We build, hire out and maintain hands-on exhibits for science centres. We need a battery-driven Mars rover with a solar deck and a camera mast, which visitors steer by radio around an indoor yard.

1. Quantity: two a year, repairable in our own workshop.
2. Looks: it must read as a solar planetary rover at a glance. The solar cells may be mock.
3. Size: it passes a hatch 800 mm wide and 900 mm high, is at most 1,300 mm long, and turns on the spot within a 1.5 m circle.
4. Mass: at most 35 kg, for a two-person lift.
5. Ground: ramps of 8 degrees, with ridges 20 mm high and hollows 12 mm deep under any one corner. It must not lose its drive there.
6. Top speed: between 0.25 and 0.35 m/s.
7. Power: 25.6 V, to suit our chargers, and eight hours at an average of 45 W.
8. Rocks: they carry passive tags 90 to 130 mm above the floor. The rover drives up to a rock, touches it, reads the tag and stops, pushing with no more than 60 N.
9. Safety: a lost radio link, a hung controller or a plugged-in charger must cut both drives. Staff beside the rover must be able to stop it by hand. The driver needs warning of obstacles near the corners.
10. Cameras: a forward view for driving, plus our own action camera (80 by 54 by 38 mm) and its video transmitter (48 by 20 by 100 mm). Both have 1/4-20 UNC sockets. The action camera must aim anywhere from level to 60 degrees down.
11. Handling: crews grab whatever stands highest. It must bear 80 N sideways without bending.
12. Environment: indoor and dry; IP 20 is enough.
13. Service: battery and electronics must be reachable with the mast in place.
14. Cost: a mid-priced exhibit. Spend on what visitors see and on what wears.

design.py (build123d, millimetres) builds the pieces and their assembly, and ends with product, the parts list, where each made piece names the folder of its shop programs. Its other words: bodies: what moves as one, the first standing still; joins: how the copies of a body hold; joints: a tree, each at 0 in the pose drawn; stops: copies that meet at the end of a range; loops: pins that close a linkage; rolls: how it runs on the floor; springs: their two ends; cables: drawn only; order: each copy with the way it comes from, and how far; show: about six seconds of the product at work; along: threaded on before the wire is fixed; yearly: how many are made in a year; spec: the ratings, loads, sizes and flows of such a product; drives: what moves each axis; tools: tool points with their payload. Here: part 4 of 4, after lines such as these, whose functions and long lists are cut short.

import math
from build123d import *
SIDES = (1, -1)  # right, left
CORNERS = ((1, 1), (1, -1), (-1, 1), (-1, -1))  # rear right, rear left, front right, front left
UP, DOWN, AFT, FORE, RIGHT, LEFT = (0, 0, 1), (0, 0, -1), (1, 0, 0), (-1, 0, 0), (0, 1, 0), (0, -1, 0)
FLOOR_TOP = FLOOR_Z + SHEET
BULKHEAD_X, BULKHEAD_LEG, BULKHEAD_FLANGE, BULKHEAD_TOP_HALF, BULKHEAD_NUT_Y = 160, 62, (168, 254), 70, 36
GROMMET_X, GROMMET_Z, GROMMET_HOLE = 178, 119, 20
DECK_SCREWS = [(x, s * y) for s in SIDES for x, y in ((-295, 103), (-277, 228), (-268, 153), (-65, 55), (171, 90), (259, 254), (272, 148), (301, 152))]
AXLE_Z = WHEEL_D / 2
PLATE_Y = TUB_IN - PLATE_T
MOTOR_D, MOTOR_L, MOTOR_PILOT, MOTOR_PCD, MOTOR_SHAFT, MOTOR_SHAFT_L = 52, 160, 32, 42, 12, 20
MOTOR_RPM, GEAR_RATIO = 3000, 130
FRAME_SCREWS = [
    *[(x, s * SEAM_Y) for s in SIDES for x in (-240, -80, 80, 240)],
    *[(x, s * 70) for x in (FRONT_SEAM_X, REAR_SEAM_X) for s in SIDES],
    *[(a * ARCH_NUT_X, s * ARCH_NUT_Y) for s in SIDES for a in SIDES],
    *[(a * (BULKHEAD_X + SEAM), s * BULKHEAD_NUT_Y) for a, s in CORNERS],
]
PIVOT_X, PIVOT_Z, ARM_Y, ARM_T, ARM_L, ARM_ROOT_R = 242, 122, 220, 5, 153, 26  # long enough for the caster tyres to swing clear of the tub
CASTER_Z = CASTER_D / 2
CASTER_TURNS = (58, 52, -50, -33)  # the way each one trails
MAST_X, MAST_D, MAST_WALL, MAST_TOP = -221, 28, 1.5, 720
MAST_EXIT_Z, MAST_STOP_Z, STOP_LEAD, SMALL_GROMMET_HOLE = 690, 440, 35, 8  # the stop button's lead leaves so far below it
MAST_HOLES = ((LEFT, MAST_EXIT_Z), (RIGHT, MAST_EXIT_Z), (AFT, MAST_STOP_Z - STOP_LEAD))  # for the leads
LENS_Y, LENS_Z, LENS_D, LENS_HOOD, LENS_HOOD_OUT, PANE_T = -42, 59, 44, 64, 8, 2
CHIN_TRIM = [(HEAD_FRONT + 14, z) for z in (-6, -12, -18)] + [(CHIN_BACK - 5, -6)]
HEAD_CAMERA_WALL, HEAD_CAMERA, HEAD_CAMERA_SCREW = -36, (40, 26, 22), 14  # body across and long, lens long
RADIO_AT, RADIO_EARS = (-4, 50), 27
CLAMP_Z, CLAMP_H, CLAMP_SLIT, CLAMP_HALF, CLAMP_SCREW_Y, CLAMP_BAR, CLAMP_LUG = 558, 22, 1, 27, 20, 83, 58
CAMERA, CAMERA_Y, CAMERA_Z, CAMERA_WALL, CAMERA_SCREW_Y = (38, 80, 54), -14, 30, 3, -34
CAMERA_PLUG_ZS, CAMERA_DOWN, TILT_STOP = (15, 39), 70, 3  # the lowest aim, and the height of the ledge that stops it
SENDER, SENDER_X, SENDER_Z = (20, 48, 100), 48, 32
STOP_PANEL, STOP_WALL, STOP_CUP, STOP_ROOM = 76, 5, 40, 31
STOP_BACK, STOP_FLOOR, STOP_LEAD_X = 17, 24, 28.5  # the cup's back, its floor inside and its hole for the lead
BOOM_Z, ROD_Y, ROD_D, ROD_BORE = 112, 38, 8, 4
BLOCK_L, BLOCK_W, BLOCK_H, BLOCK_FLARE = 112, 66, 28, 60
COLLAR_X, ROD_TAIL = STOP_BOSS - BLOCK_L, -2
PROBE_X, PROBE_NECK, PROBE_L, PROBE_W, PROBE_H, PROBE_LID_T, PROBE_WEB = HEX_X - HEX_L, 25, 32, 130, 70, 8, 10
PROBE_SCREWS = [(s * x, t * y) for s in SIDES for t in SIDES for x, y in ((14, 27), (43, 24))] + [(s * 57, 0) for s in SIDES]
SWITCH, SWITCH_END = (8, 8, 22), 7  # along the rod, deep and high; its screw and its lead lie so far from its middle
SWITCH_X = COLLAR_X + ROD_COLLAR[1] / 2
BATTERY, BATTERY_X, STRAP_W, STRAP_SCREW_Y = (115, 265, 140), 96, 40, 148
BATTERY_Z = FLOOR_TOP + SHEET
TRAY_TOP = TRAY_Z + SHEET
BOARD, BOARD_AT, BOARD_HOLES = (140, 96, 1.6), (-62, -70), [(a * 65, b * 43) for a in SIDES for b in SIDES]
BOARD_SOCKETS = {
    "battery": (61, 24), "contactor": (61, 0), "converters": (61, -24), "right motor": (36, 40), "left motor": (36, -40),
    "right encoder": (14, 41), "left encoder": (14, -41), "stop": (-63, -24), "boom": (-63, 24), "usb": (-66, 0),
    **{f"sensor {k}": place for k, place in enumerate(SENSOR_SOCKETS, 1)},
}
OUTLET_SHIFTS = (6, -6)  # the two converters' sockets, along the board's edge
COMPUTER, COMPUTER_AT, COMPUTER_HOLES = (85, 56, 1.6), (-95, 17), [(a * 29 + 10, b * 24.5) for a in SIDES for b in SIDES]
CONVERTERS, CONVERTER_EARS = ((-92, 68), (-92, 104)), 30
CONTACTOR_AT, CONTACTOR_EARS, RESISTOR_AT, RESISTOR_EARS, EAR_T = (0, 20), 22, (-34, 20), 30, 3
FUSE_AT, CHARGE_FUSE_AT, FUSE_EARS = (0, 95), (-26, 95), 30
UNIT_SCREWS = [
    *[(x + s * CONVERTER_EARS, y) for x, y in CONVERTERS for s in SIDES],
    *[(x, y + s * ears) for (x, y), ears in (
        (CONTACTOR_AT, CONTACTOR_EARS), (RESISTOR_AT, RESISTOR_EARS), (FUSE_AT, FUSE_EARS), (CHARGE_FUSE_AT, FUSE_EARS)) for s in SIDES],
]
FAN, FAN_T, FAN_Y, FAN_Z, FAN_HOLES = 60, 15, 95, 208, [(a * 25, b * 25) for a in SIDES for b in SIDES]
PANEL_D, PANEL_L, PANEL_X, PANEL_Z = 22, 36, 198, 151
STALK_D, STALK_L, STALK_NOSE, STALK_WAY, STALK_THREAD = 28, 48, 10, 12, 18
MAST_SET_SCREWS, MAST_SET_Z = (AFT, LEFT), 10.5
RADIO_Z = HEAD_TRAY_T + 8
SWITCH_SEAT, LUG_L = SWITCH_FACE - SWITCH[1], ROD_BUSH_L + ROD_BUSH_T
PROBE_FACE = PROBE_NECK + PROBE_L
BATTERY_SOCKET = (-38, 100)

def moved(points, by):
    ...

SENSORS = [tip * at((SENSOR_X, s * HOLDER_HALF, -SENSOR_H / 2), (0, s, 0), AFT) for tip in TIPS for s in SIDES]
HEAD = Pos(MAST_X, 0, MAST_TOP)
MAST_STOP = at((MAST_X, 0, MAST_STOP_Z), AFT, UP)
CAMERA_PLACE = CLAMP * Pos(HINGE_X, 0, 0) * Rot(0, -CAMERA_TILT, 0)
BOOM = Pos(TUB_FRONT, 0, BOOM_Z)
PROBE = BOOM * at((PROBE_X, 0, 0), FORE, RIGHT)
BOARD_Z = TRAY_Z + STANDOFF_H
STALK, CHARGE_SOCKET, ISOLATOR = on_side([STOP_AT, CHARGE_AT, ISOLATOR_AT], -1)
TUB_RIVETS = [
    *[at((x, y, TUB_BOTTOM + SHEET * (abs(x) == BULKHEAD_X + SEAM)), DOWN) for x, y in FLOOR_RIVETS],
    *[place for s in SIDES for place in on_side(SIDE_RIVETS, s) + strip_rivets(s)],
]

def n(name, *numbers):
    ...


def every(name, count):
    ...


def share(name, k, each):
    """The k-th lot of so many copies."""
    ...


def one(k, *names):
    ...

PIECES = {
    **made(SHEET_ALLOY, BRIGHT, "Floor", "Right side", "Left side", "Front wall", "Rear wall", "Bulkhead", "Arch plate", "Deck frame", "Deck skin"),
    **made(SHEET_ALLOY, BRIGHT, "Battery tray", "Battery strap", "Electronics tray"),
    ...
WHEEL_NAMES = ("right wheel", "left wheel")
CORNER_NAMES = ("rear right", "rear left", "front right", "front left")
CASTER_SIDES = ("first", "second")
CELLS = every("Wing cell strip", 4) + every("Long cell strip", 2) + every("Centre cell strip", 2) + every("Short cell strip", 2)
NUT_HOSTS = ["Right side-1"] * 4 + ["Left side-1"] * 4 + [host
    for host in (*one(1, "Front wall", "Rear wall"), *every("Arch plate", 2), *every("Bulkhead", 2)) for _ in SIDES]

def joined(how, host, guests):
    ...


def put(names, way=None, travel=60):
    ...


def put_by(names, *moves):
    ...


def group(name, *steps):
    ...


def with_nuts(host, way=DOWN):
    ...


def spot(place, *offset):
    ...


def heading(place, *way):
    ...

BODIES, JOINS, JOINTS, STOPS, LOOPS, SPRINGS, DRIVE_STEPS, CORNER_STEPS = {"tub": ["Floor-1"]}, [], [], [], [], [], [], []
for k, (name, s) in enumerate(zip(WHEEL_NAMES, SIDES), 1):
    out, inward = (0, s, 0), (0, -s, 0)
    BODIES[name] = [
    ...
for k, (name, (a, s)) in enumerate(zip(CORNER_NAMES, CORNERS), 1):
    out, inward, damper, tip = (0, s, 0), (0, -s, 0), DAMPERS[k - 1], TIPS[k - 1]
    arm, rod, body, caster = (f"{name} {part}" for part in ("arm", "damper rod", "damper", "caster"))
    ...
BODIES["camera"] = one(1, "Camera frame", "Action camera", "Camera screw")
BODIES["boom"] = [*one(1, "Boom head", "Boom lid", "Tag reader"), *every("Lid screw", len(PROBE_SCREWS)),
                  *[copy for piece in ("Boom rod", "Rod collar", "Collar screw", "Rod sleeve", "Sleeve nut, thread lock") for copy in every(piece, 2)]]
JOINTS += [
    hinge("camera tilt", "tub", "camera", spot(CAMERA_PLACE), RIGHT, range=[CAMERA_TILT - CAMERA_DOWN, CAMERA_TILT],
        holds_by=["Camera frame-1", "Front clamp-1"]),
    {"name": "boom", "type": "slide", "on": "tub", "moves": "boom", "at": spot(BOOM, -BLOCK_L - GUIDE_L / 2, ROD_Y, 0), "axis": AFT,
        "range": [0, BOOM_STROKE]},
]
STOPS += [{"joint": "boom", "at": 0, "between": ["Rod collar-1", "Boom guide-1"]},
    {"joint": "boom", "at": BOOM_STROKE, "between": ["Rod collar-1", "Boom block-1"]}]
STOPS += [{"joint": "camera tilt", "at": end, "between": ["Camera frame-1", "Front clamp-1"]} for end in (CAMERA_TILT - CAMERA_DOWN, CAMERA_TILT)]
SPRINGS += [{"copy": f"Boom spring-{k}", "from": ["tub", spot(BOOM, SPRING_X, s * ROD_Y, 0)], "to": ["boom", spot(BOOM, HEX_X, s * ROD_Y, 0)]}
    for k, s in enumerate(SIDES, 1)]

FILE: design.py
JOINS += [
    *[[f"Frame nut-{k}", host, "press"] for k, host in enumerate(NUT_HOSTS, 1)],
    *joined("press", "Floor-1", every("Strap nut", 2)),
    *joined("press", "Electronics tray-1", every("Tray nut", len(UNIT_SCREWS)) + every("Board standoff", 4) + every("Computer standoff", 4)),
    *joined("glue", "Deck skin-1", CELLS),  # transfer tape
    *joined("glue", "Battery strap-1", ["Battery pad-1"]),
    *joined("press", "Head tray-1", every("Neck insert", 3)), *joined("glue", "Head tray-1", every("Chin window", 2)),
    *joined("press", "Head cover-1", every("Cover insert", 4)), *joined("glue", "Head cover-1", ["Lens window-1"]),
    *joined("clamp", "Mast-1", one(1, "Front clamp", "Rear clamp", "Stop holder")),
    *joined("press", "Boom guide-1", n("Rod bush", 1, 2)), *joined("press", "Boom block-1", n("Rod bush", 3, 4)),
    *[[f"Boom rod-{k}", f"Rod sleeve-{k}", "glue"] for k in (1, 2)],  # thread lock
    *joined("glue", "Boom lid-1", ["Tag reader-1"]),
]

RIVET_LOTS = {}  # the tub is clamped square, and each pair of holes is drilled through once more before its rivet goes in
for k, place in enumerate(TUB_RIVETS, 1):
    RIVET_LOTS.setdefault(heading(place, *UP), []).append(f"Rivet-{k}")

# Cables go in as their units do; the reader's lead is drawn through its rod before it gets its plug. The tub lies on its right side while the
# cross bars are stood in their holes. The mast's leads are plugged in through the frame's windows, and the deck skin goes on last.
ORDER = [
    group("boom head",
          put("Boom head-1"), put(every("Rod sleeve", 2), AFT), put(every("Sleeve nut, thread lock", 2), FORE), put(every("Boom rod", 2), AFT),
          put(every("Boom spring", 2), AFT, 190),
          group("boom lid", put("Boom lid-1"), put("Tag reader-1", AFT)), put("@boom lid", FORE), put(every("Lid screw", len(PROBE_SCREWS)), FORE)),
    group("boom guide", put("Boom guide-1"), put(n("Rod bush", 1, 2), FORE)),
    group("boom block", put("Boom block-1"), put(n("Rod bush", 3, 4), AFT), put("Boom switch-1", RIGHT), put("Switch screw-1", RIGHT)),
    with_nuts("Front wall-1"),
    group("front",
          put("@Front wall-1"), put("Backing plate-1", AFT), put(every("Backing screw, thread lock", 2), FORE), put("@boom block", FORE),
          put("@boom guide", FORE), put(every("Tie washer", 2), FORE), put(every("Tie screw, thread lock", 2), FORE, 170),
          put("Rod collar-1", RIGHT), put("Rod collar-2", LEFT), put("@boom head", FORE, 170), put("Collar screw-1", RIGHT), put("Collar screw-2", LEFT)),
    with_nuts("Bulkhead-1"), with_nuts("Bulkhead-2"),
    group("front bulkhead", put("@Bulkhead-2"), put("Fan-1", FORE, 80), put(every("Fan screw", 4), AFT), put(every("Fan nut", 4), FORE, 80)),
    put("Floor-1"), put(every("Strap nut", 2), DOWN, 15),
    put("@front", FORE), put("@Bulkhead-1", UP, 200), put("@front bulkhead", UP, 200), with_nuts("Rear wall-1"), put("@Rear wall-1", UP, 200),
    with_nuts("Right side-1"), put("@Right side-1", RIGHT, 80), put(every("Cross bar", 2), LEFT, 380), with_nuts("Left side-1"),
    put("@Left side-1", LEFT, 80),
    *[put(rivets, way, 20) for way, rivets in RIVET_LOTS.items()],
    put(n("Side grommet", 1, 3), RIGHT, 20), put(n("Side grommet", 2, 4), LEFT, 20),
    *DRIVE_STEPS, *CORNER_STEPS,
    with_nuts("Arch plate-1"), put("@Arch plate-1", RIGHT), put(n("Arch screw, thread lock", 1, 3), RIGHT),
    with_nuts("Arch plate-2"), put("@Arch plate-2", LEFT), put(n("Arch screw, thread lock", 2, 4), LEFT),
    group("stop", put("Stop stalk-1"), put("Stop button-1", LEFT)), put("@stop", LEFT), put(one(1, "Charge socket", "Isolator"), LEFT, 120),
    put(every("Panel nut", 3), RIGHT, 45),
    put(every("Tray pillar", 4), UP, 200), put(n("Pillar screw, thread lock", 1, 2, 3, 4), DOWN, 100),
    group("electronics",
          put("Electronics tray-1"), put(every("Tray nut", len(UNIT_SCREWS)) + every("Board standoff", 4) + every("Computer standoff", 4), DOWN, 30),
          put(one(1, "Control board", "Computer", "Converter 5 V", "Converter 12 V", "Contactor", "Brake resistor", "Fuse holder", "Charge fuse holder"), UP),
          put(every("Board screw", 4) + every("Computer screw", 4) + every("Unit screw", len(UNIT_SCREWS)), UP)),
    put("@electronics", UP, 130), put(n("Pillar screw, thread lock", 5, 6, 7, 8), UP, 120),
    put("Battery tray-1", UP, 200), put("Battery-1", UP, 200),
    group("strap", put("Battery strap-1"), put("Battery pad-1", DOWN, 160)), put("@strap", UP, 200), put(every("Strap screw, thread lock", 2), UP, 200),
    group("frame", put("Deck frame-1"), put("Mast socket-1", DOWN), put("Mast flange-1", UP), put(every("Flange screw, thread lock", 4), UP)),
    put("@frame", UP, 80), put(every("Frame screw", len(FRAME_SCREWS)), UP),
    put("Mast-1", UP, 100),
    *[put(one(k, "Flange set screw"), way, 30) for k, way in enumerate(MAST_SET_SCREWS, 1)],

    group("mast stop", put("Stop holder-1"), put("Panel nut-4", DOWN), put("Stop button-2", AFT)), put("@mast stop", UP, 320),
    put("Stop clamp screw-1", RIGHT), put("Stop clamp nut-1", LEFT),
    *[put(one(k, "Mast grommet"), way, 20) for k, (way, _) in enumerate(MAST_HOLES, 1)],
    group("front clamp", put("Front clamp-1"), put(every("Clamp nut", 2), FORE, 25)), put("@front clamp", FORE),
    group("rear clamp", put("Rear clamp-1"), put("Video transmitter-1", UP), put("Transmitter screw-1", DOWN)), put("@rear clamp", AFT),
    put(every("Clamp screw", 2), AFT, 100),
    group("camera", put("Camera frame-1"), put("Action camera-1", heading(CAMERA_PLACE, *FORE)), put("Camera screw-1", heading(CAMERA_PLACE, *DOWN))),
    put("Tilt washer-1", FORE, 30), put("@camera", FORE), put("Tilt screw-1", RIGHT), put("Tilt nut-1", LEFT),
    group("head cover", put("Head cover-1"), put(every("Cover insert", 4), DOWN, 20), put("Lens window-1", FORE, 20),
          put(share("Trim screw", 1, 12), FORE, 20), put(share("Trim screw", 2, 12), AFT, 20)),
    group("head",
          put("Head tray-1"), put("Neck insert-1", RIGHT, 90), put("Neck insert-2", LEFT, 90), put("Neck insert-3", AFT, 30),
          put(every("Chin window", 2), FORE, 20), put(share("Chin screw", 1, len(CHIN_TRIM)), RIGHT, 20), put(share("Chin screw", 2, len(CHIN_TRIM)), LEFT, 20),
          put("Head camera-1", FORE),
          put(every("Head camera screw", 2), AFT, 80), put("Radio-1", UP, 80), put(every("Radio screw", 2), UP, 80), put("@head cover", UP, 100),
          put(every("Cover screw", 4), DOWN)),
    put("@head", UP), put("Neck set screw-1", RIGHT, 90), put("Neck set screw-2", LEFT, 90), put("Lug set screw-1", AFT),
    group("deck", put("Deck skin-1"), put(CELLS, UP, 10)), put_by("@deck", (0, 0, 20), (220, 0, 0), (0, 0, 600)),
    put(every("Deck screw, thread lock", len(DECK_SCREWS)), UP),
]


def cable(d, *way, finish="black rubber", bend=3.6):
    """A cable through corners (x, y, z) on the tub, or (x, y, z, body); each corner is bent at so many diameters."""
    points, bodies = [Vector(p[:3]) for p in way], [p[3] if len(p) > 3 else "tub" for p in way]
    runs = [(b - a).normalized() for a, b in zip(points, points[1:])]
    through = [(bodies[0], points[0], runs[0])]
    for body, point, before, after in zip(bodies[1:], points[1:], runs, runs[1:]):
        reach = bend * d * math.tan(math.radians(before.get_angle(after)) / 2)
        through += [(body, point - before * reach, before), (body, point + after * reach, after)] if reach > 0.05 else [(body, point, after)]
    through.append((bodies[-1], points[-1], runs[-1]))
    return {"d": d, "finish": finish, "through": [[body, [round(v, 2) for v in point], [round(v, 4) for v in run]] for body, point, run in through]}


def down_to(x, y, z, height):
    return (x, y, height), (x, y, z)


def to_socket(name, height, shift=0):
    x, y = moved([BOARD_SOCKETS[name]], BOARD_AT)[0]
    return down_to(x, y + shift, BOARD_Z + BOARD[2] + 2, height)


def up_from(corners):
    return reversed(corners)


def to_panel(end, y, z):
    """Along the left side and through a bulkhead's window, to a terminal of the isolator (end 1) or the charge socket (end -1)."""
    terminal = PANEL_X - PANEL_D / 2 + 2
    return (end * 136, y, z), (end * 170, y, z), (end * terminal, y, PANEL_Z + (z - 142) / 2)


def up_the_mast(y, x, across):
    return (-150, y, USB_Z), (-185, y, USB_Z), (MAST_X + x, across, USB_Z)


def sensor_cable(k):
    """From a sensor's plug along the arm's lower edge, through the tie, round the pivot and in by the side grommet."""
    corner, second = divmod(k, 2)
    (a, s), arm, lane = CORNERS[corner], f"{CORNER_NAMES[corner]} arm", 3.3 * second
    outer = SIDES[second] * a * s
    on_arm = lambda x, z, y=0: (a * (PIVOT_X + x), s * (ARM_Y + y), PIVOT_Z + z - lane, arm)
    on_tub = lambda x, y, z: (a * x, s * y, z)
    inside = [on_tub(GROMMET_X, 146 + lane, GROMMET_Z + 1.65 - lane), on_tub(132, 150 + lane, 132)]
    rise = [on_tub(96, 150 + lane, 205 + lane), on_tub(30, 150 + lane, 222 + lane)] if a > 0 else [on_tub(106 - 2 * lane, 150 + lane, 135),
        on_tub(106 - 2 * lane, 150 + lane, 222 + lane)]
    return cable(
        3, (*spot(SENSORS[k], -23, 0, 6.5), arm), (*spot(SENSORS[k], -44, 0, 6.5), arm), on_arm(ARM_L - 20, 44, 16 * outer), on_arm(102, 42),
        on_arm(86, 39.5), on_arm(70, 26),
        on_arm(44, -12), on_arm(12, -36), on_tub(PIVOT_X - 36, ARM_Y + 6, 92 - lane), on_tub(GROMMET_X, ARM_Y + 2, GROMMET_Z + 1.65 - lane), *inside,
        *rise, *to_socket(f"sensor {k + 1}", 222 + lane))


def motor_cables(s, name):
    tail = PLATE_Y - MOTOR_L
    return [
        cable(5, (-MOTOR_D / 2 + 1.5, s * (tail + 32), AXLE_Z), (-60, s * (tail + 32), AXLE_Z), (-60, s * 158, AXLE_Z), (-60, s * 158, 240),
            *to_socket(f"{name} motor", 240)),
        cable(4, (-20, s * (tail + 8), AXLE_Z), (-74, s * (tail + 8), AXLE_Z), (-74, s * 160, AXLE_Z), (-74, s * 160, 232),
            *to_socket(f"{name} encoder", 232), finish="grey rubber"),
    ]


USB_X, USB_Z = COMPUTER_AT[0] - COMPUTER[0] / 2, BOARD_Z + 8
PLUG_X, PLUG_Y, PLUG_Z = BATTERY_X + BATTERY_SOCKET[0], BATTERY_SOCKET[1], BATTERY_Z + BATTERY[2] + 7
CONVERTER_TOP, FUSE_TOP, CONTACTOR_TOP, RESISTOR_TOP, LIVE = TRAY_TOP + 20, TRAY_TOP + 26, TRAY_TOP + 38, TRAY_TOP + 16, "red rubber"
CAMERA_PLUGS = [spot(CAMERA_PLACE, 0, CAMERA_Y - CAMERA[1] / 2, CAMERA_Z + z) for z in CAMERA_PLUG_ZS]
SENDER_AT = MAST_X + SENDER_X

# Rails
#   25.6 V, 20 A fuse: battery > fuse > isolator > control board, on 2.5 mm2 wire.
#   25.6 V charge branch, 7.5 A fuse: it leaves between main fuse and isolator, so that the rover charges switched off.
#   25.6 V motor rail, 4.2 A peak: control board > contactor > the two H-bridges. In series with the contactor's coil lie both stop buttons, the
#       charge socket's break contact and the board's MOSFET, which a watchdog holds on only while the microcontroller keeps pulsing it. So either
#       button, a charger's plug, the remote stop, a lost link or a hung program cuts both drives.
#   5 V, 1 A, from the board's regulator: microcontroller, watchdog, two encoders, eight distance sensors, boom switch.
#   5 V, 5 A, from its converter: computer (and by USB the head camera, radio and tag reader), action camera.
#   12 V, 2 A, from its converter: video transmitter, fan.
# Each motor has an H-bridge limited to 2.1 A and a 2 x 0.75 mm2 cable; each encoder four cores to two inputs; each distance sensor three cores to
# an analogue input; the boom switch three cores to a digital input. The computer commands the microcontroller by USB.
# The wheels have no holding brakes. The bridges ramp them down in half a second, at under 1 A, and short the windings only at rest. When the
# contactor drops, its break contact puts the 10 ohm resistor across the motor rail: that brakes the rover from full speed with 0.9 A a motor, and
# keeps the rail under 30 V when the rover is pushed, as the tyres slip at 1 A. A surge clamp on the rail covers the changeover.
# When the boom switch opens, the bridges brake at a full 1 A instead, which stops the rover within the boom's stroke.
# Plugs on the board: battery XT30, converters Micro-Fit 3.0, motors and contactor VH, signals XH. Plugs that are alike have the same pin-out.
# Each line below is a whole cable with all its cores; its plugs and the clips along the tub's walls are left out
CABLES = [
    cable(4, (PLUG_X - 12, PLUG_Y + 10, PLUG_Z), *down_to(FUSE_AT[0], PLUG_Y + 10, FUSE_TOP, PLUG_Z), finish=LIVE),
    cable(4, *up_from(down_to(FUSE_AT[0], FUSE_AT[1] - 18, FUSE_TOP, 216)), (31, 50, 216), (31, -146, 216), (74, -146, 200), *to_panel(1, -148, 145),
        finish=LIVE),
    cable(4, *up_from(to_panel(1, -157, 139)), (70, -160, 180), (24, -160, 250), (18, -90, 250), *to_socket("battery", 250, 2.5), finish=LIVE),
    cable(4, (PLUG_X - 12, PLUG_Y - 10, PLUG_Z), (26, PLUG_Y - 10, PLUG_Z), (26, -20, PLUG_Z), *to_socket("battery", PLUG_Z, -2.5)),
    cable(4, *up_from(down_to(FUSE_AT[0] - 2, FUSE_AT[1] - 10, FUSE_TOP, 216)), *down_to(CHARGE_FUSE_AT[0] - 4, FUSE_AT[1] - 19, FUSE_TOP, 216), finish=LIVE),
    cable(3, *up_from(down_to(CHARGE_FUSE_AT[0], FUSE_AT[1] + 14, FUSE_TOP, 246)), (-136, -157, 246), *to_panel(-1, -157, 139), finish=LIVE),
    cable(3, (PLUG_X, PLUG_Y + 18, PLUG_Z), (PLUG_X, 142, PLUG_Z), (-30, 142, 250), (-136, -152.5, 250), *to_panel(-1, -152.5, 142)),
    cable(3, *up_from(to_socket("stop", 214)), (-136, -148, 214), *to_panel(-1, -148, 145), finish="grey rubber"),
    cable(3, *[spot(CHARGE_SOCKET, 0, 0, -depth) for depth in (PANEL_L, PANEL_L + 30)], spot(STALK, 0, 0, -PANEL_L - 30),
        spot(STALK, 0, 0, STALK_L - PANEL_L), finish="grey rubber"),
    cable(3, spot(CHARGE_SOCKET, 0, -5, -PANEL_L), (-PANEL_X, -40, PANEL_Z - 5), (MAST_X - 7, -4, 160), (MAST_X - 7, -4, MAST_STOP_Z - 80),
        (MAST_X - 7, 0, MAST_STOP_Z - STOP_LEAD), (MAST_X + STOP_LEAD_X, 0, MAST_STOP_Z - STOP_LEAD), (MAST_X + STOP_LEAD_X, 0, MAST_STOP_Z),
        spot(MAST_STOP, 0, 0, STOP_PANEL - PANEL_L), finish="grey rubber"),
    cable(4, *up_from(down_to(RESISTOR_AT[0], RESISTOR_AT[1] + 10, RESISTOR_TOP, 228)), *down_to(CONTACTOR_AT[0], CONTACTOR_AT[1] + 10, CONTACTOR_TOP, 228),
        finish=LIVE),
    cable(4, *up_from(down_to(RESISTOR_AT[0], RESISTOR_AT[1] - 18, RESISTOR_TOP, 222)), *to_socket("contactor", 222, -10)),
    cable(6, *up_from(down_to(*CONTACTOR_AT, CONTACTOR_TOP, 234)), *to_socket("contactor", 234)),
    *[cable(4, *up_from(down_to(x + 16, y, CONVERTER_TOP, 256 + 5 * k)), *to_socket("converters", 256 + 5 * k, OUTLET_SHIFTS[k]), finish=LIVE)
        for k, (x, y) in enumerate(CONVERTERS)],
    cable(3.5, *up_from(down_to(*CONVERTERS[0], CONVERTER_TOP, 212)), *down_to(COMPUTER_AT[0] + 24, COMPUTER_AT[1] - 24, BOARD_Z + COMPUTER[2], 212),
        finish=LIVE),
    cable(3.5, *up_from(down_to(USB_X + 9, COMPUTER_AT[1] - 18, BOARD_Z + COMPUTER[2] + 15, 214)), *to_socket("usb", 214), finish="grey rubber"),
    cable(2.5, *up_from(down_to(CONVERTERS[1][0], CONVERTERS[1][1], CONVERTER_TOP, 266)), (-124, -146, 266), (-124, -146, 142), (-124, -80, 142),
        *down_to(-BULKHEAD_X - 10, -80, FAN_Z - FAN / 2, 142)),
    *motor_cables(1, "right"), *motor_cables(-1, "left"),
    *[sensor_cable(k) for k in range(len(SENSORS))],
    cable(3, spot(BOOM, SWITCH_X, SWITCH_SEAT, SWITCH_END), spot(BOOM, SWITCH_X, 0, SWITCH_END), spot(BOOM, -BLOCK_L / 2, 0, 0), (-268, 0, BOOM_Z), (-268, 0, 160),
        (-190, -30, 186), (-144, -30, 186), (-144, -30, 214), *to_socket("boom", 214)),
    cable(3, (*spot(PROBE, ROD_Y - 12, 0, PROBE_FACE - 5), "boom"), (*spot(PROBE, ROD_Y - 12, 0, PROBE_FACE - 11), "boom"),
        (*spot(PROBE, ROD_Y, 0, PROBE_NECK), "boom"),
          (*spot(BOOM, ROD_TAIL + 16, ROD_Y, 0), "boom"), (-PIVOT_X + 26, ROD_Y + 30, FLOOR_TOP + 10), (-190, ROD_Y + 30, BOOM_Z + 20),
          (-190, 33, USB_Z), (USB_X, 33, USB_Z)),
    cable(3.5, (USB_X, 2, USB_Z), *up_the_mast(2, -6, 0), spot(HEAD, -6, 0, 24), spot(HEAD, -2, LENS_Y, LENS_Z),
        spot(HEAD, HEAD_CAMERA_WALL, LENS_Y, LENS_Z)),
    cable(3.5, (USB_X, 14, USB_Z), *up_the_mast(14, 6, 0), spot(HEAD, 6, 0, RADIO_Z + 8), spot(HEAD, 6, RADIO_AT[1] - 17, RADIO_Z + 8)),
    cable(3.5, (CONVERTERS[0][0] - 24, CONVERTERS[0][1], USB_Z), (-146, CONVERTERS[0][1], USB_Z), (-146, 22, USB_Z), *up_the_mast(22, 0, 6)[1:],
        (MAST_X, 6, MAST_EXIT_Z), (MAST_X, -44, MAST_EXIT_Z),
          (MAST_X - 34, -82, MAST_EXIT_Z - 26), (MAST_X - 78, -108, MAST_EXIT_Z - 76), (CAMERA_PLUGS[1][0], -96, CAMERA_PLUGS[1][2], "camera"),
          (*CAMERA_PLUGS[1], "camera")),
    cable(3.5, (CONVERTERS[1][0] - 24, CONVERTERS[1][1], USB_Z + 4), (-150, CONVERTERS[1][1], USB_Z + 4), (-150, 27, USB_Z + 4), (-185, 27, USB_Z),
        (MAST_X, -6, USB_Z), (MAST_X, -6, MAST_EXIT_Z),
          (MAST_X, 48, MAST_EXIT_Z), (SENDER_AT, 56, MAST_EXIT_Z - 30), (SENDER_AT, SENDER[1] / 2, MAST_EXIT_Z - 30)),
    cable(3, (*CAMERA_PLUGS[0], "camera"), (CAMERA_PLUGS[0][0], -100, CAMERA_PLUGS[0][2], "camera"), (MAST_X - 76, -118, CLAMP_Z - 30),
        (MAST_X - 44, -92, CLAMP_Z - 62), (MAST_X + 6, -52, CLAMP_Z - 60),
          (SENDER_AT, -44, CLAMP_Z - 20), (SENDER_AT, -44, CLAMP_Z + SENDER_Z + 14), (SENDER_AT, -SENDER[1] / 2, CLAMP_Z + SENDER_Z + 14),
          finish="grey rubber", bend=5),
]


def rolled(ahead, back=0):
    """The rover has run so far ahead and then back; its casters swing round, so their wheels keep turning one way."""
    turn = round(math.degrees((ahead + back) / CASTER_Z))
    return {"roll": ahead - back} | {f"{name} caster {side} wheel": -s * turn for name in CORNER_NAMES for side, s in zip(CASTER_SIDES, SIDES)}


product = {
    "name": "Exhibit Mars rover, a mid-wheel-drive mobile robot with a mock solar deck",
    "yearly": 2,
    "pieces": PIECES,
    "bodies": BODIES,
    "joins": JOINS,
    "joints": JOINTS,
    "stops": STOPS,
    "loops": LOOPS,
    "springs": SPRINGS,
    "rolls": {"along": FORE, "wheels": [[name, f"Drive tyre-{k}"] for k, name in enumerate(WHEEL_NAMES, 1)]},
    "drives": [
        {"joint": name, "by": one(k, "Gearmotor", "Gearmotor output"), "rated": 5, "peak": 10, "speed": round(6 * MOTOR_RPM / GEAR_RATIO), "brake": False}
        for k, name in enumerate(WHEEL_NAMES, 1)],
    "tools": [{"on": "Boom lid-1", "at": spot(PROBE, 0, 0, PROBE_FACE + PROBE_LID_T), "payload_kg": 0}],
    "cables": CABLES,
    "order": ORDER,
    "show": [
        {"move": rolled(80) | {f"{name} swivel": -turn for name, turn in zip(CORNER_NAMES, CASTER_TURNS)} | {"camera tilt": 55}, "seconds": 1.2},
        {"move": rolled(330) | {f"{name} arm": 8 for name in CORNER_NAMES[2:]}, "seconds": 1.2, "steady": True},
        {"move": rolled(520) | {f"{name} arm": lift for name, lift in zip(CORNER_NAMES, (8, 8, 0, 0))} | {"camera tilt": 0}, "seconds": 1.2, "steady": True},
        {"move": rolled(560) | {f"{name} arm": 0 for name in CORNER_NAMES} | {"boom": 40}, "seconds": 1},
        {"move": rolled(560, 200) | {"boom": 0} | {f"{name} swivel": 180 - turn for name, turn in zip(CORNER_NAMES, CASTER_TURNS)}, "seconds": 1.6},
    ],
    "spec": {
        "grams": 27000,
        "size": [1165, 700, 812], "use": "indoor", "ip": 20, "volts": 25.6, "watts": 45, "run_hours": 8,
    },
}
